## Background
A group of packaging plants moves cartons and paper bobbins by pallet between stores and machines. It builds its own equipment and needs a laser-guided driverless carrier that takes one pallet at a time and exchanges it sideways with unpowered roller stations.

## Goals
- Carry 1,000 kg, with the load's top up to 1,600 mm above the floor.
- Travel at 0.8 m/s or more, and hand a pallet over within 30 s.
- Turn within a 4.0 m circle.
- Work an 8-hour shift on 48 V, topping up at stops.
- Cost no more than €60,000 each at 20 a year, with at most €25,000 of tooling in all.

## Constraints
- Pallets are 1,160 mm across the vehicle, 1,260 mm along it and 140 mm high. A full one may sag 16 mm. The middle runner has two pockets, open below, 102 x 100 mm and 45 mm deep, 400 mm either side of centre.
- Station rollers stand at 675 mm, within 3 mm. The station's edge is 700 mm from the centre of the vehicle's path; keep 40 mm clear of it. A lane 300 mm wide and 600 mm deep is open on the station's centre line. A delivered pallet must lie at least 100 mm inside the edge.
- The navigation reflectors occupy a band from 1,950 to 2,200 mm above the floor.
- Charging points are sprung floor contacts 25 mm high, 150 and 240 mm from the path's centre, on the right as seen facing the vehicle.
- Length up to 2,300 mm, height up to 2,350 mm, empty mass up to 1,100 kg.
- Floors are level and dry, with paper dust, and with dips and bumps of up to 4 mm.
- People walk in the same aisles. ISO 3691-4 applies, and anyone touched must meet only soft surfaces until the vehicle has stopped.

# The design

## What the stations settle
The station's edge is 700 mm from the path's centre and needs 40 mm of clearance, so no side may pass 660 mm. I set the contact edges and bumpers at 655 and the panels at 635. The docking cells are sunk 25 mm into the arch's posts, flush with the panels, and the stop buttons look forward; on the posts' sides they would stand out to 660 and 676 mm. The deck is two tracks of nine rollers, their tops at 675 mm. At a station standing 3 mm low, the last pair can carry the whole tonne, 500 kg each. I therefore buy 60 mm rollers rated 600 kg.

## Getting a tonne off sideways
The pallet's near side must reach 800 mm from the centre line. Powered rollers lose it at the last roller, 590 mm out, and the station can't pull. Telescopic forks would hold 9.8 kN about 1.4 m out, which tips a vehicle of this size. So the pallet stays on rollers, and a slide pushes and pulls it by dogs in its pockets.

A single push would need at least 1,380 mm of travel from plates that fit inside the body. I use two pushes instead. Three steel plates, 1,190 mm long, run on size 15 profile rails. A pinion drives the middle plate, and an idler between two racks doubles its 305 mm to 610 at the top. The first push takes the dogs 610 mm out. The dogs drop, go back, rise in the trailing pocket and push 800 mm more. Allowing for 15 mm of play in the pocket, the pallet then lies 115 mm inside the station's edge.

Rolling drag of 5% is 490 N. The motor and its 50:1 gearbox give 2,200 N at the middle plate, so 1,100 N at the dogs.

## Dropping under a sagging pallet
The dogs stand 25 mm into the pockets when raised and lie 20 mm below the rollers when lowered, so the lift is 45 mm. A 16 mm sag leaves the dogs 4 mm of clearance, or 1 mm at a station standing 3 mm low. A scissor lift with 600 mm arms does this from one self-locking 6 kN push rod, which holds without current. At the bottom it gives 6 kN x 215/560 = 2.3 kN, against about 1 kN of slide.

If a dog misses its pocket, the rod presses it against the pallet with 2.6 kN, less the slide's weight. The worst place is the 15 mm middle plate at full reach. Without that deduction or its rails' help it sees 2,550 N x 555 mm / 4,880 mm³ = 290 MPa, which is why the plates are S355.

## One driven wheel, two sprung castors
Two driven wheels at mid-length would stand where the lift is. One steered drive wheel in front and two fixed wheels behind leave the middle free. Steering of 92.5 degrees each way lets the vehicle turn about its rear axle.

Three wheels alone tip. At the deck's middle their support line is only 270 mm out. A tonne on the last roller tips with 9.8 kN x 0.32 m = 3.1 kN m, and the empty vehicle holds with about 7.8 x 0.27 = 2.1. Castors under the front corners move the line to about 460 mm, so 1.3 kN m tips and 3.6 holds. They are sprung, 5 mm down and 13 mm up, because rigid ones would lift the drive wheel in a dip.

## Turning and driving the fork
Turning the standing wheel takes about 0.6 x 9 kN x 80 mm / 4 = 108 N m. The 400 W motor gives 280 N m through 280:1. The fork hangs from a crossed roller ring.

Rolling at 2% of 1,800 kg needs 353 N. The traction motor gives 167 N m at the wheel, or 1,340 N at a radius of 125 mm. A belt would be cheaper than gears, but the only brake sits on the motor, and braking must not depend on a belt. Three hardened spur gears follow the 20:1 gearbox. At peak torque a tooth bears 380 N m / 72 mm = 5.3 kN.

A sideways skid puts 5.4 kN on one fork cheek. Its 12.7 mm plate sees about 110 MPa, since the ties reach down to 105 mm above the axle.

## Seeing over the load
The scanner's beam must clear a 1,600 mm load and meet the reflectors. One mast would have to stand in front of the cabinet or behind it, where the pallet is. A tubular arch on the front corners carries the scanner at 2,072 mm and the stop buttons and docking cells, and houses their leads. The electronics hang between its posts, above the drive, which saves length.

## Stopping against a leg
The brake gives 8 N m x 40 / 0.125 m = 2,560 N, or 1.4 m/s² laden. Near people the speed is held to 0.3 m/s. Closing the switch mat takes 5 mm, the brake's 70 ms another 21, and braking 32, so 58 mm in all. The covers lie more than 70 mm behind the faces of the mats, which rest on soft foam. From full speed the vehicle needs about 420 mm, and the obstacle sensors clear 1.5 m ahead.

## Battery, charging and leads
Four 12 V, 150 Ah lead-acid blocks hold 7.2 kWh. They weigh 184 kg, which the mass limit allows, and cost less than lithium. Two copper shoes ride 17.5 mm above the floor and press the contacts down by 7.5 mm.

The fork's leads rise through the ring's bore and hang untied for 900 mm, so full lock twists them about 100 degrees a metre. The slide's leads leave in a bight that takes up the lift.

## What twenty a year can pay for
The tooling limit rules out injection moulds and pressings. The chassis is laser-cut, folded S235 plate and sawn tube, welded in a jig. Bores that set gear centres are machined after welding. The gear case is sand-cast A356 with 6 mm walls and 2 degrees of draft, since its shape would take many welds to seal. The covers are ABS formed over simple bodies, and the bumpers are foam poured in two-part moulds. Shafts and gears are C45. Motors, gearboxes, bearings, rails, rollers, castors and controls are bought.

## Building and opening it
The painted chassis takes its rear wheels and castors first. The drive unit, built on the bench, then goes in from below on eight M10 screws, and comes out the same way with the vehicle hoisted. The lift and slide go down into their well. Roller tracks, arch, cabinet, bumpers, battery and covers follow. The battery tray runs out on rollers, to the right as seen from the front, and stops after 450 mm.

## Check against the brief
- Payload: met if its centre lies within 110 mm of the deck's middle along the vehicle; centred, a roller bears 500 kg, rating 600. The plants must still confirm that their loads lie so; else the rollers need a higher rating.
- Speed: met forward on straight runs, 0.98 m/s; in reverse and in bends it is held to 0.3, and to 0.12 when steered over 15 degrees.
- Handover: about 23 s of motion; to be tested with starts and stops.
- Turning circle: met, about 3.6 m of 4.0.
- Shift: 80% of the battery allows 720 W on average; to be tested.
- Station: clearance 700 - 655 = 45 mm of 40, met only if the vehicle strays less than 5 mm from its path; measure this before release, or make the body narrower, with its edges and bumpers, since the edges have only 2 mm of give to spare. On the posts' sides the stop buttons would leave only 24 mm, so they sit on the front faces; reach from the sides is to be tested. Pallet position met, 115 mm inside. Lane met: the slide reaches 595 + 610 - 700 = 505 mm into its 600, and is about 225 wide of 300.
- Pallet: fits, with 14 mm free at each guide; its sag is to be tested, since it leaves the dogs only 1 mm at a low station. The deck covers lie 23 mm below the rollers' tops, which puts their screw heads as deep as the lowered dogs; 8 mm higher, a sagging pallet could touch them. The pallet switches lie 17 mm below, nearer the tracks, where the pallet sags less.
- Reflectors: met, beam at 2,072 mm, between 1,950 and 2,200.
- Charging: met, shoes at 150 and 240 mm.
- Length and height: met, 2,074 of 2,300 and 2,099 of 2,350 mm.
- Mass: estimated at 800 kg; it may pass 900, still within the limit. To be weighed.
- Floor: to be tested; the castors give 13 mm upward, and the worst mix of dips and bumps under all the wheels asks for about 11. With 10 mm they would fall about 1 mm short; the 3 mm more let the vehicle lean a little further at a handover. Against paper dust the bearings of drive wheel, rear wheels and deck rollers are sealed, but the racks and steering gears run open; they need a trial, and covers if they clog.
- Soft contact: to be tested; at the bumpers 58 mm against 70, at the sides 2 + 16 = 18 against 20. On the vehicle's sides the stop buttons and docking cells would stand 21 and 5 mm outside the soft edges, and the main switch's knob only 3 mm inside them. So the buttons sit in front, 160 mm behind the bumper's face, the cells are sunk 25 mm, 20 mm inside the edges, and a welded tray sinks the main switch 20 mm, with its knob behind the panel.
- ISO 3691-4: to be tested.
- Cost and tooling: not costed; quotes must be added up against both limits before release. Laser-cut steel, lead-acid blocks, formed covers and two pushes instead of a longer slide serve them.

Some weak spots stay open. One brake acts on one wheel, so the controller must try it against the motor at every start and stay parked if it slips; the risk assessment has to show that this is enough, or the rear wheels get brakes. The lowered dogs clear a sagging pallet by only 4 mm, and by 1 mm at a low station; the raised top plate and the deck's screw heads lie as high, so if building tolerances use that up, slide and deck covers must sit lower, with taller dogs and more lift. The shoes leave 17.5 mm of ground clearance, over bumps of 4. The steering has no brake; unless its gearing is shown to hold the wheel without power, its motor needs one.

The brake test can be programmed last, but must work before the vehicle drives among people.

design.py (build123d, millimetres) builds the pieces and their assembly, and ends with product, the parts list, where each made piece names the folder of its shop programs. Its other words: bodies: what moves as one, the first standing still; joins: how the copies of a body hold; joints: a tree, each at 0 in the pose drawn; stops: copies that meet at the end of a range; loops: pins that close a linkage; couples: gears, screws, belts and cables; rolls: how it runs on the floor; springs: their two ends; cables: drawn only; order: each copy with the way it comes from, and how far; show: about six seconds of the product at work; along: threaded on before the wire is fixed; carries: the load of its use; yearly: how many are made in a year; spec: the ratings, loads, sizes and flows of such a product; drives: what moves each axis; tools: tool points with their payload; tolerances: datums, sizes and fits that matter, by piece. Part 1 of 7:

FILE: design.py
"""Laser-guided push-pull pallet carrier, 1000 kg, 48 V.

x runs across the vehicle, its front looks to -y, y = 0 is the front face of the arch and z = 0 the floor.
"""

import functools
import itertools
import math
from typing import NamedTuple

from build123d import *


X, Y, Z = Vector(1, 0, 0), Vector(0, 1, 0), Vector(0, 0, 1)
SIDES = (1, -1)


def grid(xs, ys, zs):
    """All the points that these coordinates make; each is a number or several."""
    return [Vector(p) for p in itertools.product(*(v if isinstance(v, (list, tuple)) else [v] for v in (xs, ys, zs)))]


def moved(points, by):
    return [Vector(p) + by for p in points]


def both(*values):
    return [side * v for v in values for side in SIDES]


def row(count, pitch):
    return [(k - (count - 1) / 2) * pitch for k in range(count)]


def polar(radius, angle):
    return radius * math.cos(math.radians(angle)), radius * math.sin(math.radians(angle))


def ring(circle, count, z, start=0):
    return [Vector(*polar(circle / 2, start + k * 360 / count), z) for k in range(count)]


def tan(angle):
    return math.tan(math.radians(angle))


# Stock sheet and plate, named by the nearest millimetre, and the inner radius that each is bent to
T2, T2H, T3, T3H, T5, T6, T10, T13, T16, T19 = 1.9, 2.28, 3.04, 3.42, 4.76, 6.35, 9.53, 12.7, 15.88, 19.05
BEND_RADIUS = {T2: 2.5, T2H: 2.5, T3: 3.5, T3H: 4, T5: 6, T6: 8}
INCH = 25.4

# Metric threads, clearance holes (ISO 273), heads, nuts and keys (DIN 6885)
PITCH = {3: 0.5, 4: 0.7, 5: 0.8, 6: 1, 8: 1.25, 10: 1.5, 12: 1.75}
CLEAR = {3: 3.4, 4: 4.5, 5: 5.5, 6: 6.6, 8: 9, 10: 11, 12: 13.5}
CAP_HEAD = {3: 5.5, 4: 7, 5: 8.5, 6: 10, 8: 13, 10: 16, 12: 18}
BUTTON_HEAD = {3: 5.7, 4: 7.6, 5: 9.5, 6: 10.5, 8: 14}
SUNK_HEAD = 2.24  # times the thread
WASHER = {6: (6.4, 12, 1.6), 8: (8.4, 16, 1.6), 10: (10.5, 20, 2), 20: (21, 37, 3)}  # bore, outside, thickness
HEXAGON = {3: (5.5, 2.4), 4: (7, 3.2), 5: (8, 4.7), 6: (10, 5.2), 8: (13, 6.8), 10: (16, 8.4), 12: (18, 6)}  # across flats, nut height
WELD_NUT = {4: (9, 3.5, 6), 5: (10, 4, 7), 6: (11, 5, 8), 8: (14, 6.5, 10.5), 10: (17, 8, 12.5)}  # DIN 929: across flats, height, collar
NUT_HOLE = {d: collar + 0.1 for d, (*_, collar) in WELD_NUT.items()}
RIVET_NUT = {5: (7, 12), 6: (9, 14), 10: (13, 21)}  # hole, length
KEYS = {14: (5, 5, 3), 19: (6, 6, 3.5), 32: (10, 8, 5), 40: (12, 8, 5), 45: (14, 9, 5.5)}  # shaft: width, height, depth in the shaft
LEAD_IN, VENT = 0.8, 8
SLIP, PILOT_PLAY = 0.03, 0.15  # of a shaft in its bore, and of a large spigot

# Body
HALF = 635  # half the width, over panels and posts
FRAME = HALF - T2
INNER = FRAME - T5
POST_W, POST_D, POST_WALL, POST_R = 44.45, 69.85, 3, 5
FRONT = POST_D + T6  # where the side frames begin
DECK = 729  # half their length
DECK_Y = FRONT + DECK
REAR = DECK_Y + DECK + T5
NOTCH, NOTCH_FLOOR = 120, 510  # half the width of the slide's notch
PANEL_FOOT, PANEL_TOP, SEAM = 100, 564.5, 2
DECK_TOP, ROLLER_TOP = 652, 675  # the deck's screw heads lie as deep as the lowered dogs
PANEL_SCREWS = grid(0, (133, 705), (123, 535))
MIDDLE_SCREWS = grid(0, both(97), (123, 485))
APRON_END, APRON_TOP, APRON_SCREW = 397, 644, Vector(0, 228, 623)

# Chassis
SILL_W, SILL_H, SILL_WALL, SILL_R, SILL_TOP = 38.1, 63.5, 3, 6, 100
SILL_OUT = FRAME - 17.5  # set back, so that a side edge can give its whole stand-out
SILL_IN, BATTERY_RAIL_W = SILL_OUT - SILL_W, 50.8
SIDE_FEET, SIDE_FOOT_W = (both(115), (523, DECK), (-DECK, -523)), 45  # the flanges by which a side frame stands on its sill
FLOOR_TOP = SILL_TOP - SILL_H
WINDOW_R = 20
BATTERY_WINDOW, WHEEL_WINDOW, WINDOW_TOP = (143, 511), (548, 690), 490
TRACK_FOOT, LEDGE = 563, 105
WEB, WEB_FLANGE, WEB_FRONT = 320, 70, -185  # the two webs that carry the drive plate
BAY_END = DECK_Y - NOTCH - T5
FLOOR_GAP = 290
NOSE_HALF, NOSE_TOP, EAR, EAR_TOP = 420, 205, (212, 368), 392
NOSE_Y = WEB_FRONT - T5
WING_WINDOW = (356, 506), (70, 190)
BULKHEAD_FLANGE = 42
DECK_SCREWS = grid(both(190, 560), NOTCH + 27, DECK_TOP)
CROSS_Y, CROSS_TOP = 1318, 300
BEARER_W, BEARER_H, BEARER_X = 38.1, INCH, 520
EYE_W, EYE_REACH, EYE_HOLE = 50, 36, 26  # for towing and for the hoist
FRONT_EYE, REAR_EYE = Vector(WEB + T6, -115, 469), Vector(500, REAR, 260)
POWER_HOLE, POWER_BORE, POWER_X = 20, 12, 340  # where the battery's leads cross the slide's well

# Rear wheels
TRACK_WIDTH, REAR_WHEEL_D, REAR_WHEEL_W, REAR_HUB, REAR_AXLE_D = 1000, 200, 50, 60, 25
WHEEL_BAY = DECK_Y + DECK - CROSS_Y - T5
REAR_AXLE_Y = CROSS_Y + T5 + WHEEL_BAY / 2
BRACKET, BRACKET_Z, BRACKET_SCREWS = 150, (55, 210), grid(both(58), both(55), 0)  # side of the wheel's bracket, and its cheeks' heights
CHEEK_X = REAR_HUB / 2 + 0.25
KEEPER_DEPTH, KEEPER_SLOT, KEEPER_SIZE = 4, 5, (70, 25)
KEEPER_SCREWS = grid(both(22), REAR_AXLE_D / 2 - KEEPER_DEPTH + KEEPER_SIZE[1] / 2, 0)
REAR_AXLE_L = 2 * (CHEEK_X + T10) + 14

# Spring-loaded support castors at the front corners
# Each bears 450 N on a level floor and follows it 5 down and 13 up, where a stop takes a tipping load.
# The drive wheel so keeps 8.3 kN laden, and 7.8 in a hollow of 6; the brake needs 4.3.
CASTOR_AT, CASTOR_D, CASTOR_W, CASTOR_OFFSET, CASTOR_H = Vector(452, 205), 100, 40, 40, 140
CASTOR_PLATE, CASTOR_HOLES, CASTOR_ROOM = (105, 85, 5), grid(both(40), both(30), 0), 190
CASTOR_PIVOT, CASTOR_PIN, CASTOR_SWING, CASTOR_LEG = Vector(0, -32, CASTOR_D / 2), 12, (-4, 10.5), 5
CASTOR_SEAT, CASTOR_LEDGE, CASTOR_NOSE = 62, (58, (42, 74)), -56  # of the arm: its top, the springs' ledges, its front end
CASTOR_SPRING, CASTOR_SPRINGS = (28, 3.6, 55), grid(both(42), 58, CASTOR_SEAT)  # outside, wire, fitted length
SHELF_W = 150


# Gear motors
class Motor(NamedTuple):
    ratio: int
    box_d: float
    box_l: float
    flange: float  # side of a square flange; 0 for none
    pilot: float
    circle: float
    screw: int
    shaft_d: int
    shaft_l: float
    collar_l: float
    tap: int  # in the shaft's end; 0 for none
    case_d: float
    case_l: float
    brake_d: float = 0
    brake_l: float = 0
    brake_circle: float = 0
    brake_screw: int = 0


TRACTION = Motor(20, 118, 110, 120, 80, 130, 8, 32, 88.5, 25, 10, 125, 180, 103, 42.8, 90, 5)
STEERING = Motor(50, 95, 105, 105, 60, 120, 6, 19, 38, 8, 6, 90, 135)
TRANSFER = STEERING._replace(flange=0, circle=80, tap=0, brake_d=87, brake_l=36.3, brake_circle=72, brake_screw=4)
TAIL_D, ENCODER_D, ENCODER_L, ENCODER_EARS = 14, 50, 20, both(31)
EARS_T, RELEASE_Z, RELEASE_L, RELEASE_ANGLE = 10, 16, 130, 10  # the steering gearbox's flange; the traction brake's hand release

# Drive wheel, gears and fork
STEER_Y, STEER_RANGE = 70, 92.5
WHEEL_D, WHEEL_W, WHEEL_HUB, WHEEL_BORE = 250, 80, 100, 45
JOURNAL, BEARING_D, BEARING_W, BEARING_X = 40, 80, 28, 60  # sealed 22208
JOURNAL_GROUND = JOURNAL + 0.025  # n6
SLEEVE_D, COLLAR_D = 49, 54
FORK_X, FORK_W, FORK_NOSE, FORK_TOP, FORK_R = 75, 210, 90, 430, 40
FORK_OUT = FORK_X + T13
HOUSING_D, HOUSING_FLANGE, HOUSING_T, HOUSING_CIRCLE = 94, 138, 10, 114
SEAL_BORE, SEAL_D, SEAL_W = 48, 62, 8  # DIN 3760
BEARING_FLOAT = 0.25  # in each housing, for the scatter of the welded fork
TIE_Y, TIE_H, TIE_HOLE, TIE_HOLE_DROP = 86, 200, 70, 50
GEAR_MODULE, MOTOR_TEETH, MID_TEETH, WHEEL_TEETH = 3, 24, 32, 48  # 5.3 kN on a tooth at peak torque, 165 MPa at its root
GEAR_X, GEAR_W, GEAR_HUB, GEAR_BOSS = FORK_X + TRACTION.collar_l, 32, 64, 13
MID_C = GEAR_MODULE * (WHEEL_TEETH + MID_TEETH) / 2  # above the axle
MOTOR_C = MID_C + GEAR_MODULE * (MID_TEETH + MOTOR_TEETH) / 2
MOTOR_Z = WHEEL_D / 2 + MOTOR_C
STUB_D, STUB_BEARING_D, STUB_BEARING_W = 25, 52, 15  # two 6205
STUB_FLANGE, STUB_T, STUB_CIRCLE, STUB_SHOULDER, MID_RIB = 82, 10, 60, 31, 46
STUB_JOURNAL, MID_SEAT = STUB_D - 0.01, STUB_BEARING_D - 0.02  # h6 and N7: the outer rings turn under the load
STUB_END = GEAR_X + GEAR_W + 0.15  # the bearings' end play
CASE_R, CASE_DEPTH, CASE_WALL, CASE_FLANGE, CASE_DRAFT, CASE_FILLET, SPOT_FACE = 80, 90, 6, 10, 2, 4, 1.5
CASE_SCREWS = grid(both(96), [MOTOR_C / 2 + v for v in row(3, 72)], 0) + grid(both(72), (-66, MOTOR_C + 66), 0)
CASE_BOSS, CASE_BOSS_OUT, NIPPLE_AT = 30, 96, Vector(0, MID_C, CASE_DEPTH + CASE_WALL)  # the boss holds the speed sensor
CASE_SPOTS = 13, 22  # under the screws, and under the sensor's nut
GASKET_T, GASKET_SQUEEZE = 2, 0.15
CASE_X = FORK_OUT + GASKET_T * (1 - GASKET_SQUEEZE)
SPEED_SENSOR_Z = GEAR_X + GEAR_W / 2 - CASE_X
AXLE_END = GEAR_X + GEAR_HUB - 0.5
AXLE_KEYS = ((WHEEL_BORE, 0, 90), (JOURNAL, GEAR_X + 31, 56))  # seat, middle, length; two keys face each other in each seat

# Steering
SLEW_BORE, SLEW_D, SLEW_H, SLEW_RACE, SLEW_IN, SLEW_OUT, SLEW_BOLTS = 115, 240, 28, 177.5, 139, 217, 12
RECESS, TURN_D, TURN_HOLE, CLAMP_HOLES = 3, 276, 190, grid(both(117), both(55), 0)
SLEW_Z = FORK_TOP + T16 - RECESS
SEAT_Z, SEAT_D, SEAT_H, SEAT_BORE, SEAT_SPIGOT = SLEW_Z + SLEW_H, 160, 22, 100, 5
PLATE_Z, PLATE_HALF, PLATE_Y = SEAT_Z + SEAT_H, 310, (-220, 200)
PLATE_TOP = PLATE_Z + T16
PLATE_SCREWS, PLATE_CLAMPS = grid(both(282), (-170, -60, 60, 170), 0), grid(both(220), both(170), 0)
STEER_MODULE, RING_TEETH, STEER_TEETH, RING_W = 2.5, 112, 20, 20
STEER_C = STEER_MODULE * (RING_TEETH + STEER_TEETH) / 2
PINION_AT = Vector(0, -STEER_C)
FEEDBACK_ANGLE = -90 - 16 * 360 / RING_TEETH
FEEDBACK_AT = Vector(*polar(STEER_C, FEEDBACK_ANGLE))
FEEDBACK_D, FEEDBACK_PILOT, FEEDBACK_CIRCLE, FEEDBACK_WEB, FEEDBACK_SHAFT, FEEDBACK_W = 58, 36, 48, 10, 10, 12
FEEDBACK_SPIGOT, FEEDBACK_REACH, FEEDBACK_FLAT = 10, 30, 18  # the 58 mm clamping flange: spigot 36 x 10, shaft 10 x 20 with a flat
FEEDBACK_HUB = 26, 12
PINION_WASHER_D = 30
HUB_D, BACKLASH, STEER_HUB = 36, 0.12, PLATE_TOP - STEERING.collar_l - (SEAT_Z - RECESS + RING_W + 1)
STOP_R, STOP_D, STOP_L = 178, INCH, 41
POST_ANGLE = math.degrees(math.asin(STOP_D / 2 / STOP_R))  # half a post, seen from the axis
LIMIT_ANGLE, STOP_ANGLE = STEER_RANGE + 2 + POST_ANGLE, STEER_RANGE + 6 + 2 * POST_ANGLE  # the switches trip 2 past the range, and the posts meet 6 past it
STEER_STOPS = [Vector(*polar(STOP_R, 90 + a)) for a in both(STOP_ANGLE)]
STEER_LIMITS = [Vector(*polar(STOP_R, 90 + a)) for a in both(LIMIT_ANGLE)]
STRAIGHT_AHEAD = Vector(0, STOP_R)
SWITCH_D, SWITCH_L, SWITCH_GAP = 12, 50, 2  # M12 x 1; the gap is set on the thread

STROKE, STAGE = 305, 315  # of the middle plate, in work and up to the buffers; the top plate goes twice as far
SLIDE_TOP = ROLLER_TOP - 20  # a full pallet may sag 16 between the tracks (ISO 8611); the lowered dogs lie as low
TOP_T, MIDDLE_T, TABLE_T = 12, 15, 12  # ground from stock plate
RAIL_L, RAIL_W, RAIL_H, RAIL_Y, RAIL_SINK = 850, 15, 15, 50, 5.3  # profile rail 15
RAIL_HOLES = grid(row(14, 60), 0, RAIL_H)
RAIL_PIN, RAIL_PIN_L, RAIL_PIN_UP = 6, 12, 3.5
RAIL_PINS = grid(both(150, 390), RAIL_Y - (RAIL_W + RAIL_PIN) / 2, 0)  # the master rail lies against them, and its carriages align the other
CARRIAGE_L, CARRIAGE_W, CARRIAGE_H, CARRIAGE_GAP, CARRIAGE_X = 61.4, 34, 28, 4.3, 70
CARRIAGE_HOLES, CARRIAGE_THREAD = grid(both(13), both(13), CARRIAGE_H), 6
MIDDLE_Z = SLIDE_TOP - TOP_T - CARRIAGE_H  # top faces
TABLE_Z = MIDDLE_Z - MIDDLE_T - CARRIAGE_H
STAGE_HALF, TABLE_W, MIDDLE_W, MIDDLE_EARS, TOP_W = 595, 196, 148, (230, 210), 216
TOP_R, SKIRT_H, SKIRT_SCREWS = 12, 85, grid(row(6, 220), 0, -TOP_T / 2)  # the skirts leave 10 to the well's walls
SLIDE_MODULE, SLIDE_TEETH, RACK_TEETH, RACK_W, RACK_H, RACK_Y = 2, 22, 110, T19, 15.45, -80
SLIDE_R, SLIDE_HUB, SLIDE_PINION_W = SLIDE_MODULE * SLIDE_TEETH / 2, TABLE_T - TRANSFER.collar_l + 6, 20
RACK_L, RACK_LINE = RACK_TEETH * math.pi * SLIDE_MODULE, RACK_H - SLIDE_MODULE
RACK_SCREWS = [k * 24 * math.pi * SLIDE_MODULE + math.pi * SLIDE_MODULE / 2 for k in row(5, 1)]  # each under a tooth
DRIVE_RACK_HOLE, SLIDE_PINION_Y = 5.6, 5
DRIVE_RACK_Y = SLIDE_PINION_Y - SLIDE_R - RACK_LINE
IDLER_W, IDLER_SLOT, IDLER_BORE, IDLER_PIN, IDLER_PIN_L = 18, (54, 19), 12, 10, 50
BUFFER_D, BUFFER_H, BUFFER_STUD, BLOCK_SIZE = 25, 15, 18, (T19, 38, INCH)
BLOCK_X = STAGE + BUFFER_H + BLOCK_SIZE[0]
BLOCK_HOLES = grid(0, both(11), 0)
FLAG_SIZE, FLAG_Y, FLAG_HOLES = (40, T19, 9.525), 82, grid(both(12), 0, 0)
SLIDE_SWITCHES = grid(row(3, STROKE + FLAG_SIZE[0] / 2), FLAG_Y, 0)
DOG_X, DOG_SIZE, DOG_R, DOG_LEAD, DOG_PIN = 400, (72, 30, 45), 8, 4, 6
DOG_HOLES, DOG_PINS = grid(both(20), 0, 0), grid(both(6), 0, 0)
RAILS = grid(0, both(RAIL_Y), 0)
CARRIAGES = grid(both(CARRIAGE_X), both(RAIL_Y), 0)
STOP_BLOCKS = grid(both(BLOCK_X), 0, 0)
RAIL_SCREWS = [Vector(p.X, rail.Y) for rail in RAILS for p in RAIL_HOLES]
CARRIAGE_SCREWS = [Vector(at.X + p.X, at.Y + p.Y) for at in CARRIAGES for p in CARRIAGE_HOLES]
BLOCK_SCREWS = [at + p for at in STOP_BLOCKS for p in BLOCK_HOLES]
DRIVE_RACK_SCREWS = grid(RACK_SCREWS, DRIVE_RACK_Y + DRIVE_RACK_HOLE, 0)
RACK_PIN, RACK_PIN_L, RACK_PINS = 6, 30, moved(DRIVE_RACK_SCREWS, -X * 3 * math.pi * SLIDE_MODULE)  # a dowel beside each screw, also under a tooth
FLAG_SCREWS = moved(FLAG_HOLES, Y * FLAG_Y)

# Scissor lift, drawn raised
LIFT, ARM, ARM_W, RISE = 45, 600, 52, 260
SPAN, SPAN_LOW = (math.sqrt(ARM**2 - h**2) for h in (RISE, RISE - LIFT))
ARM_ANGLE, ARM_ANGLE_LOW = (math.degrees(math.asin(h / ARM)) for h in (RISE, RISE - LIFT))
UPPER_DROP, LOWER_RISE, CHANNEL_Y, CHANNEL_LIP = 36, 90, 109, 34
UPPER_Z = TABLE_Z - TABLE_T - UPPER_DROP
LOWER_Z = UPPER_Z - RISE
BASE_Z, BASE_HALF, CRADLE_HALF = LOWER_Z - LOWER_RISE, 600, 315
FIXED_X = -SPAN_LOW / 2
ROLLING_X = FIXED_X + SPAN
PIVOT_D, PIVOT_BUSH, PIVOT_HUB, PIVOT_HUB_WALL = 20, 23, 31.75, 4.76
SLIDER, SLOT_L = (40, 31.75, T6), 66
OUTER_HUB_L, INNER_HUB_L, BUSH_L, BUSH_FLANGE = 203.5, 169, 16.5, 30
BUSH_END = (OUTER_HUB_L + PIVOT_BUSH - PIVOT_D) / 2  # 1 short of each leg, for the scatter of the folded channels
PIVOT_CLIP, CLEVIS_CLIP = (19, 1.2, 4, 2.6, 2, 4, 3.6), (9.6, 1, 3.3, 1.8, 1.5, 3, 2.4)  # DIN 471: groove, thickness, lugs
CLIP_Y = CHANNEL_Y + 4.4
PIVOT_L = 2 * (CLIP_Y + 3.2)
INNER_ARM_Y, OUTER_ARM_Y, CROSS_PIN, CROSS_BUSH, CROSS_BUSH_L, CROSS_SHIM = 75.1, 87.6, 16, 18, 12, 28
TAB_REACH, ROD_LENGTH, ROD_STROKE, ROD_PIN, ROD_EYE = 46, 222, 20, 10, 28
ROD_X = ROLLING_X + TAB_REACH
ANCHOR_X = ROD_X + ROD_LENGTH + TAB_REACH
ROD_TRAVEL = ROD_LENGTH - math.hypot(*(a - b for a, b in zip((ROD_X + ROD_LENGTH - FIXED_X - SPAN_LOW, 0), polar(TAB_REACH, ARM_ANGLE - ARM_ANGLE_LOW))))
BASE_SCREWS, ACCESS_D = grid(both(BEARER_X), both(55), BASE_Z + T5), 9  # a key passes the slide's plates, and a finger doesn't
CRADLE_SCREWS = grid(both(130, 230), both(22), 0)
LIFT_SWITCHES = grid(-150, DECK_Y - CHANNEL_Y - 2 * SWITCH_GAP, [UPPER_Z - CHANNEL_LIP - z for z in (SWITCH_D / 2 + 2, LIFT - 2)])  # the cradle's lower edge clears the upper face, and passes the lower one's middle, 2 before the end

# Roller tracks and pallet guides
TRACK_Y = (403, 717)  # from the middle of the deck
TRACK_W, TRACK_MID = TRACK_Y[1] - TRACK_Y[0], sum(TRACK_Y) / 2
TRACK_TOP, TRACK_END_TOP = 660, 652  # of the walls that hold the rollers, and of the ends
ROLLER_D, ROLLER_X = 60, row(9, 147.5)
ROLLER_L, ROLLER_Z = TRACK_W - 2 * T3H, ROLLER_TOP - ROLLER_D / 2
ROLLER_WALL, ROLLER_AXLE, ROLLER_BEARING_D, ROLLER_BEARING_W = 3, 20, 47, 14  # 6204; at a low station one pair of rollers bears the whole pallet
TRACK_SCREWS = grid(both(545), both(60), TRACK_FOOT + T3H)  # a straight key reaches them between the rollers, beside the guide
GUIDE_L, GUIDE_W, GUIDE_H, GUIDE_WALL, GUIDE_R, GUIDE_Z = 1240, 57.15, 31.75, 2.5, 4, 699  # the pallet has 14 of play at each side
FACING_T, FACING_LEAD, FACING_LEAD_L, FACING_SCREWS = T16, 6, 130, row(5, 225)
TAB_X, TAB_Z, TAB_W = both(221, 516), 638, 50
PALLET_SENSOR, PALLET_SENSOR_GAP = Vector(-450, 260, DECK_TOP), 17

# Battery
BLOCK_L, BLOCK_W, BLOCK_H, POLE = 483, 170, 240, (205, 45, 18)
BATTERY_Y = DECK_Y + sum(BATTERY_WINDOW) / 2
TRAY_L, TRAY_W, TRAY_H, TRAY_Z, BATTERY_RAIL_Y = 981, 355, 140, 112, 136
TRAY_PAD, TRAY_PAD_Z = (200, 50, TRAY_W / 2 - T3 - BLOCK_W), 100  # as squeezed; they take up the scatter of tray and blocks
LUG, LUG_L = 38.1, 320
LUG_X = TRAY_L / 2 + 24
BATTERY_TOP = TRAY_Z + T3 + BLOCK_H
TRAY_ROLLER_D, TRAY_ROLLER_W, TRAY_ROLLER_X = 50, 15, row(6, 212)
TRAY_STOP_X, TRAY_DRAW = 550, 450  # drawn out so far, its weight still lies within the last rollers
BAR_W, BAR_T, SKID_Y = 38.1, 9.525, BATTERY_RAIL_Y - 5  # flat bar of hold-down and skids
SKID_X = CAP_HEAD[10] / 2 - TRAY_STOP_X, TRAY_STOP_X - CAP_HEAD[10] / 2 - TRAY_DRAW
HANDLE, HANDLE_Z = (160, 75, 12), 105  # width, reach, rod
MAIN_FUSE_X, MAIN_SWITCH_Z, MAIN_SWITCH = 330, 440, (72, 56, 50)  # flange, body, depth
MAIN_SWITCH_HOLES = grid(both(28), both(28), 0)
MAIN_SWITCH_SINK, MAIN_SWITCH_MOUTH, MAIN_SWITCH_TRAY = 20, 38, 44  # depth behind the side frame's face; half the sides of the opening and of the tray
PLUG_AT, PLUG_SIZE = Vector(505, DECK_Y + NOTCH + T5, 425), (133, 55.5, 25.4)  # a mated pair of 175 A
PLUG_HOLES = grid(-28, both(14.3), 0)
POWER_Z = [PLUG_AT.Z + z for z in both(15)]
SHOE_BLOCK, SHOE_AT, SHOE_SIZE = (220, 110, T19), Vector(195, 490, FLOOR_TOP), (50.8, 180, T19)  # side by side between the wheels' tracks
SHOE_RAMP, SHOE_RISE = 15, 12  # they ride onto sprung floor contacts, 25 high, and press them down by 7.5
SHOE_SLEEVE, SHOE_X, SHOE_STUDS, SHOE_BLOCK_HOLES = 13, both(45), both(18), grid(both(98), both(42), 0)

# Arch
POST_X, POST_FOOT, KNEE_Z, SHOULDER_Z, BEAM_FOOT, BEAM_END = HALF - POST_W / 2, 100, 1352, 1625, 1865, 106
LEAN, SHOULDER_LEAN = 16, 31
BEAM_Z, ARCH_Y = BEAM_FOOT + POST_W / 2, POST_D / 2
SHOULDER_X = POST_X - (SHOULDER_Z - KNEE_Z) * tan(LEAN)
BEAM_X = SHOULDER_X - (BEAM_Z - SHOULDER_Z) * tan(SHOULDER_LEAN)
ARCH_TUBES = {  # length along the middle, mitre at the start and at the end
    "Post": (KNEE_Z - POST_FOOT, 0, LEAN / 2),
    "Lean": (math.hypot(POST_X - SHOULDER_X, SHOULDER_Z - KNEE_Z), -LEAN / 2, (SHOULDER_LEAN - LEAN) / 2),
    "Shoulder": (math.hypot(SHOULDER_X - BEAM_X, BEAM_Z - SHOULDER_Z), (LEAN - SHOULDER_LEAN) / 2, (90 - SHOULDER_LEAN) / 2),
    "Beam": (BEAM_X - BEAM_END, (SHOULDER_LEAN - 90) / 2, 0),
}
FOOT_W, FOOT_Z, FOOT_BOLTS = 70, (205, 455), grid(546, POST_D - T10, (228, 296, 364, 432))
POST_GROMMET_Z, GROMMET_HOLE, BEAM_CABLE = 498, 32, 160  # where leads leave the tubes
POST_LANE = POST_X - 14.5  # where leads pass the stop button and the docking cell
CROWN_FOOT, CROWN_TOP, CROWN_LEAN, CROWN_R = 1635, 1955, 14, 85
CROWN_X = SHOULDER_X + POST_W / 2 * math.cos(math.radians((LEAN + SHOULDER_LEAN) / 2)) + 0.2
DRUM_R, DRUM_FLANK, DRUM_BLEND = 107, 58, 30
SCANNER_D, SCANNER_H, SCANNER_LEVEL, HEAD_D, HEAD_H = 175, 170, 10, 57, 54
LEVELLING_SPRING = 9, 1  # outside, wire
SCANNER_SCREWS, SCANNER_JACKS = (ring(139, 3, 0, a) for a in (90, 100))
RADIO_SIZE, RADIO_HOLES, AERIAL_AT, AERIAL_TIP = (90, 90, 42), grid(both(37), both(37), 0)[::3], Vector(30, -28), 1707
LAMP_AT, LAMP_SIZE, LAMP_HOLES = 141, (124, 34, 24), both(46)
ESTOP_Z, ESTOP_WINDOW = 1005, 32
BUTTON_HOLE, BUTTON_DEPTH = 22.5, 34  # IEC 60947-5-1
ESTOP_DEPTH, ACCESS_SIZE, ACCESS_HOLES = 26, (150, 40), both(63)  # the plate that carries a stop button, and the cover behind its terminals
PHOTOCELL_Z, PHOTOCELL_SIZE, PHOTOCELL_HOLES = 757, (45, 42, 25), both(16)
CELL_X, CELL_SEAT_H = POST_W / 2 - PHOTOCELL_SIZE[2], 42  # the cell's back, from the post's middle; it is sunk flush

# Cabinet and console
CABINET_TOP, CABINET_BACK, CABINET_LIP = 880, 125, 38
WALL_Y, WALL_FOOT, WALL_ARCH = POST_D - T2H, 528, (335, 578)
WALL_SCREWS = grid(both(380, 500), WALL_Y, 545)
WALL_VENTS, WALL_VENT_Z = (45, 24), (780, 830)  # count and pitch of the slots that let the amplifiers' heat out
WALL_SIDE_Z, TOP_SCREWS = (640, 830), grid((-570, -190, 80, 575), 88, CABINET_TOP)  # the one beside the console takes a long key
BEACON_AT, BEACON_HOLES = Vector(-298, 44, CABINET_TOP), ring(60, 3, 0, 30)
POD_AT, POD_W, POD_H, POD_TILT, POD_R, POD_WALL = Vector(335, 5, CABINET_TOP), 432, 188, 7.5, 12, 3
POD_D, DRAFT = CABINET_BACK - POD_AT.Y - T2H, 3
CONSOLE_SIZE, CONSOLE_UP, CONSOLE_WINDOW = (392, 152), 98, (368, 128)
CONSOLE_SCREWS = grid(both(165), both(70), 0)
POD_SCREWS = grid(both(150), (32, POD_D - 12), 0)
POD_CABLE, LEAD_HOLE, LEAD_BORE = Vector(-35, 28), 14, 8
TERMINAL_AT, TERMINAL_SIZE, TERMINAL_WINDOW = Vector(-58, 0), (244, 128), (222, 108)
TERMINAL_HOLES = grid(both(117), both(48), 0)
DISPLAY_AT, DISPLAY_SIZE, TERMINAL_DEPTH = Vector(-48, 0), (82, 34), 30
TERMINAL_KEYS = grid([x + side * 49 for side in SIDES for x in row(5, 18)], both(32), 0) + grid([49 + x for x in row(5, 18)], both(10), 0)
BUTTONS = {"White": Vector(94, 44), "Green": Vector(130, 44), "Yellow": Vector(166, 44), "Blue": Vector(94, -2), "Key": Vector(136, -2)}
SOCKET_AT, SOCKET_HOLES = Vector(116, -43), grid(both(15), both(13), 0)

# Covers and bumpers: the crest of a cover as (depth, height), and how square it is in plan at foot and top
COVER_WALL, COVER_EDGE, COVER_FOOT, COVER_FULL = 4, 36, 212, (3, 4.6)
FRONT_CREST = ((240, 180), (205, 715), (118, CABINET_TOP + COVER_WALL))
REAR_TOP = 690
REAR_CREST = ((128, 180), (118, 540), (92, REAR_TOP))
FRONT_TOP_SCREWS, REAR_TOP_SCREWS = grid((-400, 0, 400), -22, 0), grid((-300, 0, 300), -28, 0)
PEG_X, PEG_Z, PEG_D, PEG_HOLE, PAD_D, GLUE = 290, 255, 10, 16, 31.75, 0.15
SENSOR_X, SENSOR_Z, SENSOR_SIZE, SENSOR_HOLES, SENSOR_PLUG = 290, 355, (116, 52, 35), grid((-20, 20), 0, 0), 45
FOOT_SCREW_Z, COVER_BRACKET_W, COVER_BRACKET_Z = 230, 40, (175, 213, 245)  # the bracket's foot, step and top
BADGE_Z, BADGE_SIZE, BADGE_SIDE, BADGE_HOLES = 550, (256, 166), 82, [Vector(u, 0) for u in both(121)] + [Vector(0, v) for v in both(74)]
BUMPER_HALF, BUMPER_Z, BUMPER_EDGE = 655, (30, 210), 10
FRONT_BUMPER, REAR_BUMPER = (335, 85, 165), (200, 30, 105)  # depth, crown, corner radius
BUMPER_EAR, BACKING_KNEE, BACKING_END, BACKING_Z = 45, 440, 580, (40, 200)
BACKING_SCREWS = grid(both(200, 385), 0, (75, 165))
TAPE_W, TAPE_T = 18, 4
MAT_T, MAT_Z, MAT_LEAD = 8, (BUMPER_Z[0] + BUMPER_EDGE, BUMPER_Z[1] - BUMPER_EDGE), Vector(-350, 0, 162)  # the switch that is a bumper's skin
MAT_GROMMET = 11, 5  # hole, bore
POCKET_SIZE, POCKET_WALL, POCKETS = (250, 44), 24, grid(row(4, 290), 0, (78, 162))
EDGE_Y, EDGE_Z, EDGE_H, EDGE_WALL, EDGE_SCREWS, EDGE_LEAD = (BUMPER_EAR + 1, REAR + T3 - 1), 65, 68, 3, row(5, 330), 58
EDGE_L, CARRIER_T, CARRIER_W = EDGE_Y[1] - EDGE_Y[0], 6, (44, 56)
EDGE_DEPTH, EDGE_WEB, EDGE_GAP, EDGE_FOLD = BUMPER_HALF - SILL_OUT, 2.5, 1, 5
TAPE_BED = EDGE_DEPTH - 2 * EDGE_WALL - TAPE_T  # from the sill; behind its web lie 21 of air


# Electrics
class Unit(NamedTuple):
    x: float
    z: float
    w: float
    h: float
    d: float
    plugs: tuple  # places along its lower edge, and their heights above the mounting face
    rows: tuple


CONTROL_Y, CONTROL_HALF, CONTROL_Z, STANDOFF_L = WALL_Y - 12 - T2H, 578, (592, 862), 12
STANDOFFS = grid(row(4, 370), CONTROL_Y, 610) + grid((-287, 0, 257), CONTROL_Y, 845)
CONTROLLER = Unit(-445, 775, 240, 140, 62, tuple(row(8, 28)), (16, 46))
SAFETY = Unit(-240, 775, 110, 110, 88, tuple(row(5, 21)), (14, 34, 54, 74))
TRACTION_AMP = Unit(150, 775, 180, 140, 70, tuple(row(5, 34)), (18, 50))
STEER_AMP = Unit(310, 775, 70, 140, 70, tuple(row(3, 22)), (18, 50))
SLIDE_AMP = STEER_AMP._replace(x=410)
CONVERTER = Unit(520, 775, 80, 140, 45, tuple(row(3, 26)), (22,))
JUNCTION = Unit(-470, 440, 180, 50, 26, tuple(row(8, 21)), (13,))
FUSE_BOX = Unit(474, 420, 62, 70, 60, tuple(row(3, 21)), (16, 44))
PRECHARGE = Unit(474, 506, 50, 30, 20, tuple(both(12)), (10,))
ROD_DRIVER = Unit(450, 450, 70, 60, 30, tuple(both(21)), (15,))
PLUG_D, PLUG_L = 15, 16
BOARD_AT, BOARD_SIZE, BOARD_T, BOARD_POST, HEADER_H = Vector(-108, 0, 770), (120, 130), 1.6, 8, 10
BOARD_HOLES = grid(both(54), both(59), 0)
BOARD_PLUGS = {
    "safety": Vector(-42, -46), "supply": Vector(-20, -46), "traction brake": Vector(12, -46), "slide brake": Vector(42, -46),
    "push rod": Vector(48, 36), "controller": Vector(-46, 10),
}
CONTACTORS, CONTACTOR_SIZE, CONTACTOR_HOLES = grid(385, 0, (440, 345, 250)), (56, 76, 62), grid(both(35), 0, 0)  # two in series, and one for charging
FUSE_SIZE, FUSE_HOLES = (36, 120, 40), grid(0, both(66), 0)
LEAD_EYE_AT, LEAD_EYE_BORE, LEAD_EYE_OUT, LEAD_EYE_SCREW, LOOP_TOP = Vector(-12, 0, 780), 42, 28, Vector(0, -18), 850

# The load
PALLET_SIZE, PALLET_BOARD, RUNNER = (1160, 1260, 140), 12, 50
PALLET_LEAD, NOTCH_PLAY = (40, 5), (15, 35)  # chamfer of its lower edges; room round a dog
CARTON, SMALL_CARTON, BOBBIN = (385, 355, 382), (325, 420, 382), (530, 186)
LOAD_Z = ROLLER_TOP + PALLET_SIZE[2]
CARTONS = [Vector(x, y, LOAD_Z + k * CARTON[2]) for k, y, xs in ((0, 365, (42, 430)), (1, 365, (42, 430)), (0, 725, (42, 430)), (1, 725, (-20, 430))) for x in xs]
SMALL_CARTON_AT, BOBBINS, BOBBIN_DISC = Vector(-357, 545, LOAD_Z), grid(-290, 1165, [LOAD_Z + k * BOBBIN[1] for k in range(4)]), (430, 30)


# ---------------------------------------------------------------- features that many pieces share

CUT = Mode.SUBTRACT
UP = (Align.CENTER, Align.CENTER, Align.MIN)


def facing(points, way):
    """A place at each point, with its z along way."""
    return [Plane(origin=p, z_dir=way).location for p in points]


def holes(points, way, d, depth=None):
    """Holes from points on the face that looks along way."""
    with Locations(*facing(points, way)):
        Hole(d / 2, depth)


def sunk_holes(points, way, screw, depth=None):
    with Locations(*facing(points, way)):
        CounterSinkHole(CLEAR[screw] / 2, SUNK_HEAD * screw / 2, depth, 90)


def blind_threads(points, way, screw, depth):
    """Tapped to depth, and drilled two pitches deeper."""
    holes(points, way, screw, depth)
    holes(points, way, round(screw - PITCH[screw], 1), depth + 2 * PITCH[screw])


def block(xs, ys, zs, r=0, along=Axis.Z, mode=Mode.ADD):
    """A box between these bounds; r rounds the edges that run along an axis."""
    low, high = (Vector(*(end(v) for v in (xs, ys, zs))) for end in (min, max))
    solid = Solid.make_box(*(high - low), Plane(low))
    add(solid.fillet(r, solid.edges().filter_by(along)) if r else solid, mode=mode)


def round_bar(d, z0, z1, at=(0, 0), mode=Mode.ADD):
    with Locations((*tuple(at)[:2], min(z0, z1))):
        Cylinder(d / 2, abs(z1 - z0), align=UP, mode=mode)


def stub(d, length, point, way, mode=Mode.ADD):
    with Locations(*facing([point], way)):
        Cylinder(d / 2, length, align=UP, mode=mode)


def turn(outline):
    """Revolves an outline of (diameter, z) about the z axis."""
    with BuildSketch(Plane.XZ) as half:
        Polygon(*[(d / 2, z) for d, z in outline], align=None)
    revolve(half.sketch, Axis.Z)


def bush_outline(bore, d, z0, z1, lead=0.5):
    return [(bore, z0 + lead), (bore + 2 * lead, z0), (d - 2 * lead, z0), (d, z0 + lead), (d, z1 - lead), (d - 2 * lead, z1), (bore + 2 * lead, z1), (bore, z1 - lead)]


def bent(points, t, radii=None):
    """The section of a folded sheet: one face runs through points, and the metal lies on their left."""
    face = [Vector(*p) for p in points]
    ways = [(b - a).normalized() for a, b in itertools.pairwise(face)]
    lefts = [Vector(-w.Y, w.X) for w in ways]
    back = [p + (a + b) * (t / (1 + a.dot(b))) for p, a, b in zip(face, lefts[:1] + lefts, lefts + lefts[-1:])]
    inside = [a.cross(b).Z > 0 for a, b in itertools.pairwise(ways)]
    radii = radii or [BEND_RADIUS[t]] * len(inside)
    with BuildSketch() as section:
        with BuildLine():
            FilletPolyline(*face, radius=[r + t * k for r, k in zip(radii, inside)])
            FilletPolyline(*back, radius=[r + t * (not k) for r, k in zip(radii, inside)])
            Line(face[0], back[0])
            Line(face[-1], back[-1])
        make_face()
    return section.sketch


def sweep_along(section, axis, span, mode=Mode.ADD):
    """Extrudes a section over span: along X it is drawn in (y, z), along Y in (x, z), along Z in (x, y)."""
    plane = Plane.YZ if axis == X else Plane.XZ if axis == Y else Plane.XY
    extrude(Pos(axis * min(span)) * (plane * section), amount=max(span) - min(span), dir=axis, mode=mode)


def fold(points, t, axis, span, radii=None):
    sweep_along(bent(points, t, radii), axis, span)


def outline(points, r=0):
    with BuildSketch() as shape:
        Polygon(*points, align=None)
        if r:
            fillet(shape.vertices(), r)
    return shape.sketch


def symmetric(half):
    return [*half, *[(-u, v) for u, v in reversed(half)]]


def bend_zone(t):
    """How far a square bend reaches from the outer corner."""
    return BEND_RADIUS[t] + t


def box_tube(w, h, wall, r, span):
    with BuildSketch() as section:
        RectangleRounded(w, h, r)
        RectangleRounded(w - 2 * wall, h - 2 * wall, r - wall, mode=CUT)
    sweep_along(section.sketch, Z, span)


def coil(outside, wire, length):
    """A coil spring, as fitted."""
    round_bar(outside, 0, length)
    round_bar(outside - 2 * wire, 0, length, mode=CUT)


def keyed_bore(d, z0, z1, sides=(1,)):
    """A bore with its keyway toward +x, or toward both sides."""
    width, height, depth = KEYS[d]
    round_bar(d, z0, z1, mode=CUT)
    for side in sides:
        block((0, side * (d / 2 + height - depth + 0.3)), both(width / 2), (z0, z1), mode=CUT)


def key_on(d, z0, z1, mode=Mode.ADD, side=1):
    """A round-ended key, or its seat, in a shaft of d, toward +x or -x."""
    width, height, depth = KEYS[d]
    with BuildSketch() as shape:
        with Locations((0, (z0 + z1) / 2)):
            SlotOverall(abs(z1 - z0), width, rotation=90)
    sweep_along(shape.sketch, X, (side * (d / 2 - depth), side * (d / 2 - depth + height)), mode)


def teeth(module, count):
    """An involute wheel of 20 degrees, with a tooth on +x."""
    pitch, pressure = module * count / 2, math.radians(20)
    base, root, tip = pitch * math.cos(pressure), pitch - 1.25 * module, pitch + module
    involute = lambda r: math.tan(a := math.acos(base / r)) - a
    half = lambda r: math.degrees((math.pi * module / 2 - BACKLASH) / (2 * pitch) + involute(pitch) - involute(max(r, base)))
    radii = (max(base, pitch - module), pitch, tip)
    foot = half(radii[0]) + math.degrees(0.2 * module / root)
    edges = []
    for a in (k * 360 / count for k in range(count)):
        rising, falling = ([polar(r, a + side * half(r)) for r in radii] for side in (-1, 1))
        edges += [
            Edge.make_line(polar(root, a - foot), rising[0]), Edge.make_three_point_arc(*rising), Edge.make_three_point_arc(rising[-1], polar(tip, a), falling[-1]),
            Edge.make_three_point_arc(*falling[::-1]), Edge.make_line(falling[0], polar(root, a + foot)), Edge.make_line(polar(root, a + foot), polar(root, a + 360 / count - foot)),
        ]
    return Face(Wire(edges))


def threads(points, way, d, depth, pitch=None, male=False):
    """Threads of a bought piece, from points on the face that looks along way."""
    return [{"male": male, "d": d, "pitch": pitch or PITCH[d], "from": tuple(p), "to": tuple(p - way * depth)} for p in map(Vector, points)]


# ---------------------------------------------------------------- standard parts


@functools.cache
def make_standard(name):
    """A screw, nut, washer, rod or pin, by its standard and size."""
    kind, size = name.split()
    d, *rest = (float(v) for v in size.removeprefix("M").split("x"))
    length = rest[0] if rest else 0
    shank = [(0, -length), (0.8 * d, -length), (d, 0.1 * d - length)]
    with BuildPart() as part:
        if kind == "ISO4762":
            turn([*shank, (d, 0), (CAP_HEAD[d], 0), (CAP_HEAD[d], 0.9 * d), (CAP_HEAD[d] - 0.2 * d, d), (0, d)])
        elif kind == "TAPPING":
            turn([(0, -length), (0.2 * d, -length), (d, 0.8 * d - length), (d, 0), (1.9 * d, 0), (1.9 * d, 0.48 * d), (1.25 * d, 0.83 * d), (0, 0.83 * d)])
        elif kind == "ISO7380":
            head = BUTTON_HEAD[d]
            turn([*shank, (d, 0), (head, 0), (head, 0.55 * d), (0, 0.55 * d)])
            fillet(part.edges().group_by(Axis.Z)[-1], 0.45 * d)
        elif kind == "ISO10642":
            turn([*shank, (d, (1 - SUNK_HEAD) * d / 2), (SUNK_HEAD * d, 0), (0, 0)])
        elif kind in ("ISO4026", "ROD", "ISO4017"):
            turn([*shank, (d, 0), (0, 0)])
        elif kind == "ISO2338":
            turn([(0, 0), (0.8 * d, 0), (d, 0.1 * d), (d, length - 0.1 * d), (0.8 * d, length), (0, length)])
        elif kind == "ISO7089":
            bore, outside, t = WASHER[d]
            turn([(bore, 0), (outside, 0), (outside, t), (bore, t)])
        if kind in ("ISO4017", "ISO4032", "ISO4035"):
            with BuildSketch():
                RegularPolygon(HEXAGON[d][0] / 2, 6, major_radius=False)
                if kind != "ISO4017":
                    Circle(d / 2, mode=CUT)
            extrude(amount=0.65 * d if kind == "ISO4017" else HEXAGON[d][1])
        elif kind not in ("ROD", "ISO2338", "ISO7089"):
            with BuildSketch(Plane.XY.offset(part.part.bounding_box().max.Z)):
                RegularPolygon((0.42 if kind == "ISO4762" else 0.25 if kind == "ISO4026" else 0.31) * d, 6, major_radius=False)
            extrude(amount=-0.4 * d, mode=CUT)
    return part.part


def make_key(d, length):
    with BuildPart() as key:
        key_on(d, -length / 2, length / 2)
    return key.part


def make_circlip(groove, t, lug, back, hole, wide, gap):
    """DIN 471, as it sits on the groove's floor."""
    inner, across = groove / 2, gap / 2 + wide / 2
    with BuildPart() as clip:
        with BuildSketch() as flat:
            with Locations((0, 0.2 * back)):
                Circle(inner + 0.8 * back)
            with Locations(*grid(both(across), -0.6 * inner, 0)):
                Rectangle(wide, inner + lug, align=(Align.CENTER, Align.MAX))
            Circle(inner + lug, mode=Mode.INTERSECT)
            Circle(inner, mode=CUT)
            Rectangle(gap, inner + 2 * lug, align=(Align.CENTER, Align.MAX), mode=CUT)
            fillet(flat.vertices(), 0.15 * back)
            with Locations(*grid(both(across), -math.sqrt((inner + lug - hole) ** 2 - across**2), 0)):
                Circle(hole / 2, mode=CUT)
        extrude(amount=t)
    return clip.part


def make_bush(bore, d, length, flange=0):
    """A wrapped bush, its flange from z = 0 up and the rest below."""
    wall = (d - bore) / 2 if flange else 0
    with BuildPart() as bush:
        round_bar(d, wall - length, 0)
        if flange:
            round_bar(flange, 0, wall)
        round_bar(bore, -length, wall, mode=CUT)
    return bush.part


def make_weld_nut(d):
    """Its collar centres it in the hole under z = 0."""
    flats, height, collar = WELD_NUT[d]
    with BuildPart() as nut:
        with BuildSketch():
            RegularPolygon(flats / 2, 6, major_radius=False)
        extrude(amount=height)
        round_bar(collar, -0.1 * collar, 0)
        Hole(d / 2)
    return nut.part


def make_rivet_nut(d):
    """It lies flush under z = 0; its small head and the bulge behind the wall are left out"""
    hole, length = RIVET_NUT[d]
    with BuildPart() as nut:
        turn([(d + 0.6, 0), (hole, 0), (hole, 0.5 - length), (hole - 1, -length), (d, -length), (d, 1.4 * d - length), (d + 0.6, 1.4 * d - length)])
    return nut.part


def make_soft_washer():
    with BuildPart() as washer:
        round_bar(11, 0, 1)
        Hole(2.5)
    return washer.part


def make_grommet(hole, bore, wall):
    """It sits in a wall from z = 0 down."""
    with BuildPart() as grommet:
        turn([(bore, 2), (hole + 6, 2), (hole + 6, 0), (hole, 0), (hole, -wall), (hole + 3, -wall), (hole, -wall - 2), (bore, -wall - 2)])
    return grommet.part


def make_switch(d=SWITCH_D):
    """A threaded sensor, its face at z = 0 and its lead at the top."""
    with BuildPart() as switch:
        turn([(0, 0), (d - 1, 0), (d, 0.5), (d, SWITCH_L - 6), (7, SWITCH_L - 6), (6, SWITCH_L), (0, SWITCH_L)])
    return switch.part


def make_grease_nipple():
    with BuildPart() as nipple:
        turn([(0, -5.5), (5, -5.5), (6, -5), (6, 0), (4.5, 0), (4.5, 5), (6.5, 6.5), (6.5, 7.5), (4, 9.5), (0, 9.5)])
        with BuildSketch():
            RegularPolygon(3.5, 6, major_radius=False)
        extrude(amount=3)
    return nipple.part


# ---------------------------------------------------------------- chassis, welded


def make_side_frame():
    """Its outer face is x = 0 and the middle of the deck y = 0."""
    foot, low = SILL_TOP + bend_zone(T5) + 3, TRACK_FOOT - bend_zone(T5) - 3
    with BuildPart() as frame:
        half = [(DECK, foot), (DECK, low), (APRON_END - 8, low), (APRON_END - 8, APRON_TOP), (NOTCH, APRON_TOP), (NOTCH, NOTCH_FLOOR)]
        sweep_along(outline(symmetric(half)), X, (-T5, 0))
        for span in SIDE_FEET:
            fold([(-SIDE_FOOT_W, SILL_TOP), (0, SILL_TOP), (0, foot + 5)], T5, Y, span)
        for side in SIDES:
            fold([(0, low - 5), (0, TRACK_FOOT), (-LEDGE, TRACK_FOOT)], T5, Y, [side * y for y in TRACK_Y])
            block((-T5, 0), [side * y for y in BATTERY_WINDOW], (SILL_TOP - 4, WINDOW_TOP), 3, Axis.X, CUT)
            block((-T5, 0), [side * y for y in WHEEL_WINDOW], (CASTOR_H + 20, WINDOW_TOP), WINDOW_R, Axis.X, CUT)
            holes([Vector(0, side * p.Y, p.Z) for p in PANEL_SCREWS + [APRON_SCREW]], X, 5, T5)
            holes([Vector(p.X - FRAME, side * TRACK_MID + p.Y, TRACK_FOOT) for p in TRACK_SCREWS if p.X > 0], Z, NUT_HOLE[8], T5)
        block((-T5, 0), both(NOTCH - 45), (SILL_TOP + 45, MAIN_SWITCH_Z - 70), WINDOW_R, Axis.X, CUT)
        block((-T5, 0), both(MAIN_SWITCH_MOUTH), [MAIN_SWITCH_Z + z for z in both(MAIN_SWITCH_MOUTH)], 4, Axis.X, CUT)
        holes(MIDDLE_SCREWS, X, 5, T5)
    return frame.part

def make_switch_tray():
    """It sinks the main switch, which lies on z = 0; its rim is welded to the side frame's inner face."""
    w, rim, span = MAIN_SWITCH_TRAY, MAIN_SWITCH_SINK - T5, both(MAIN_SWITCH_TRAY - bend_zone(T3) - 1)
    with BuildPart() as tray:
        for axis in (X, Y):
            fold([(-w, rim), (-w, -T3), (w, -T3), (w, rim)], T3, axis, span)
        holes([(0, 0, 0)], Z, MAIN_SWITCH[1] + 2, T3)
        holes(MAIN_SWITCH_HOLES, Z, 5, T3)
    return tray.part


def make_sill():
    """Its outer side looks to +x, and its top to -y."""
    with BuildPart() as sill:
        box_tube(SILL_W, SILL_H, SILL_WALL, SILL_R, both(DECK))
        holes(grid(SILL_W / 2, SILL_TOP - SILL_H / 2 - EDGE_Z, EDGE_SCREWS), X, 4, SILL_WALL + 1)
    return sill.part


def make_battery_rail():
    """Its top looks to +y, and the side with the rollers to -x."""
    wall = SILL_WALL + 1
    with BuildPart() as rail:
        box_tube(BATTERY_RAIL_W, SILL_H, SILL_WALL, SILL_R, both(SILL_IN))
        holes(grid(0, SILL_H / 2, both(LUG_X)), Y, RIVET_NUT[6][0], wall)
        holes(grid(0, SILL_H / 2, both(TRAY_STOP_X)), Y, RIVET_NUT[10][0], wall)
        holes(grid(-BATTERY_RAIL_W / 2, TRAY_Z - TRAY_ROLLER_D / 2 - SILL_TOP + SILL_H / 2, TRAY_ROLLER_X), -X, RIVET_NUT[10][0], wall)
    return rail.part


def over_sills(top):
    """The outline of a wall that stands across the chassis."""
    return outline(symmetric([(SILL_IN, FLOOR_TOP), (SILL_IN, SILL_TOP), (INNER, SILL_TOP), (INNER, top)]))


def make_middle_bulkhead():
    """One wall of the slide's well, which lies at -y of it."""
    top, plug = DECK_TOP - T2, Vector(PLUG_AT.X, T5, PLUG_AT.Z)
    with BuildPart() as wall:
        sweep_along(over_sills(top - bend_zone(T5) - 3), Y, (0, T5))
        fold([(BULKHEAD_FLANGE, top), (0, top), (0, top - 2 * bend_zone(T5))], T5, X, both(INNER - 10))
        for xs, zs in ((both(285), (215, 420)), (both(285), (65, 130)), ((360, 590), (215, 385)), ((-590, -360), (215, 385)), ((360, 540), (65, 130)), ((-540, -360), (65, 130))):
            block(xs, (0, T5), zs, WINDOW_R, Axis.Y, CUT)
        holes([Vector(p.X, p.Y - NOTCH, top) for p in DECK_SCREWS], Z, 5, T5)
        holes([Vector(-p.X, T5, p.Z) for p in LIFT_SWITCHES], Y, SWITCH_D, T5)
        holes([plug + Vector(p.X, 0, p.Y) for p in PLUG_HOLES], Y, CLEAR[6], T5)
        holes(grid(both(POWER_X), T5, POWER_Z), Y, POWER_HOLE, T5)
        holes([Vector(-u.x - p.X, T5, u.z + p.Y) for u in (JUNCTION, ROD_DRIVER) for p in unit_holes(u)], Y, 4, T5)
    return wall.part


def make_cross_plate():
    with BuildPart() as plate:
        sweep_along(over_sills(CROSS_TOP), Y, (0, T5))
        for xs in (both(130), (160, 425), (-425, -160)):
            block(xs, (0, T5), (62, CROSS_TOP - 50), WINDOW_R, Axis.Y, CUT)
    return plate.part


def make_rear_bulkhead():
    """Its outer face is y = 0, and looks to -y."""
    top = REAR_TOP - COVER_WALL
    with BuildPart() as wall:
        block(both(FRAME), (0, T5), (FLOOR_TOP - T3, top - bend_zone(T5) - 3), 3, Axis.Y)
        fold([(T5, top - 2 * bend_zone(T5)), (T5, top + T5 * tan(DRAFT)), (-CABINET_LIP, top - CABINET_LIP * tan(DRAFT))], T5, X, both(400))
        for side in SIDES:
            block((side * SILL_OUT, side * FRAME), (0, T5), (0, SILL_TOP), mode=CUT)
        for xs in ((40, 420), (-420, -40)):
            block(xs, (0, T5), (COVER_FOOT + 20, 610), WINDOW_R, Axis.Y, CUT)
        for xs in ((460, 585), (-585, -460)):
            block(xs, (0, T5), (CROSS_TOP + 10, 610), WINDOW_R, Axis.Y, CUT)
        holes(on_cover_top(REAR_CREST, REAR_TOP_SCREWS, COVER_WALL), COVER_UP, 5, T5 + 1)
        holes(BACKING_SCREWS, -Y, CLEAR[6], T5)
        holes([(0, 0, PEG_Z), (-MAT_LEAD.X, 0, MAT_LEAD.Z)], -Y, PEG_HOLE, T5)
    return wall.part


def make_floor_plate():
    with BuildPart() as floor:
        with BuildSketch():
            Polygon(*symmetric([(WEB, FLOOR_GAP), (WEB, POST_D), (SILL_OUT, POST_D), (SILL_OUT, BAY_END + T5)]), align=None)
            with Locations((-105, SHOE_AT.Y)):
                RectangleRounded(330, 270, WINDOW_R, mode=CUT)
            with Locations(*grid(both(CASTOR_AT.X), CASTOR_AT.Y, 0)):
                Circle(CASTOR_ROOM / 2, mode=CUT)
            with Locations((SHOE_AT.X, SHOE_AT.Y)):
                RectangleRounded(2 * SHOE_X[0] + SHOE_SIZE[0] + 14, SHOE_SIZE[1] + 14, 4, mode=CUT)
        extrude(amount=-T3)
        holes(moved(SHOE_BLOCK_HOLES, Vector(SHOE_AT.X, SHOE_AT.Y)), Z, CLEAR[6])
    return floor.part


def make_wing():
    """The front bulkhead beside the drive; it carries a post and the contactors."""
    with BuildPart() as wing:
        block((WEB + T6, FRAME), (0, T6), (FLOOR_TOP, TRACK_FOOT))
        block((SILL_OUT, FRAME), (0, T6), (0, SILL_TOP), mode=CUT)
        block(WING_WINDOW[0], (0, T6), WING_WINDOW[1], WINDOW_R, Axis.Y, CUT)
        holes([(p.X, 0, p.Z) for p in FOOT_BOLTS], -Y, NUT_HOLE[10])
        holes([(p.X, 0, p.Z) for p in WALL_SCREWS if p.X > 0], -Y, 5)
        holes([p for at in CONTACTORS for p in on_wall(at, CONTACTOR_HOLES)], -Y, 5)
        holes([p for u in (FUSE_BOX, PRECHARGE) for p in on_wall(Vector(u.x, 0, u.z), unit_holes(u))], -Y, 4)
    return wing.part
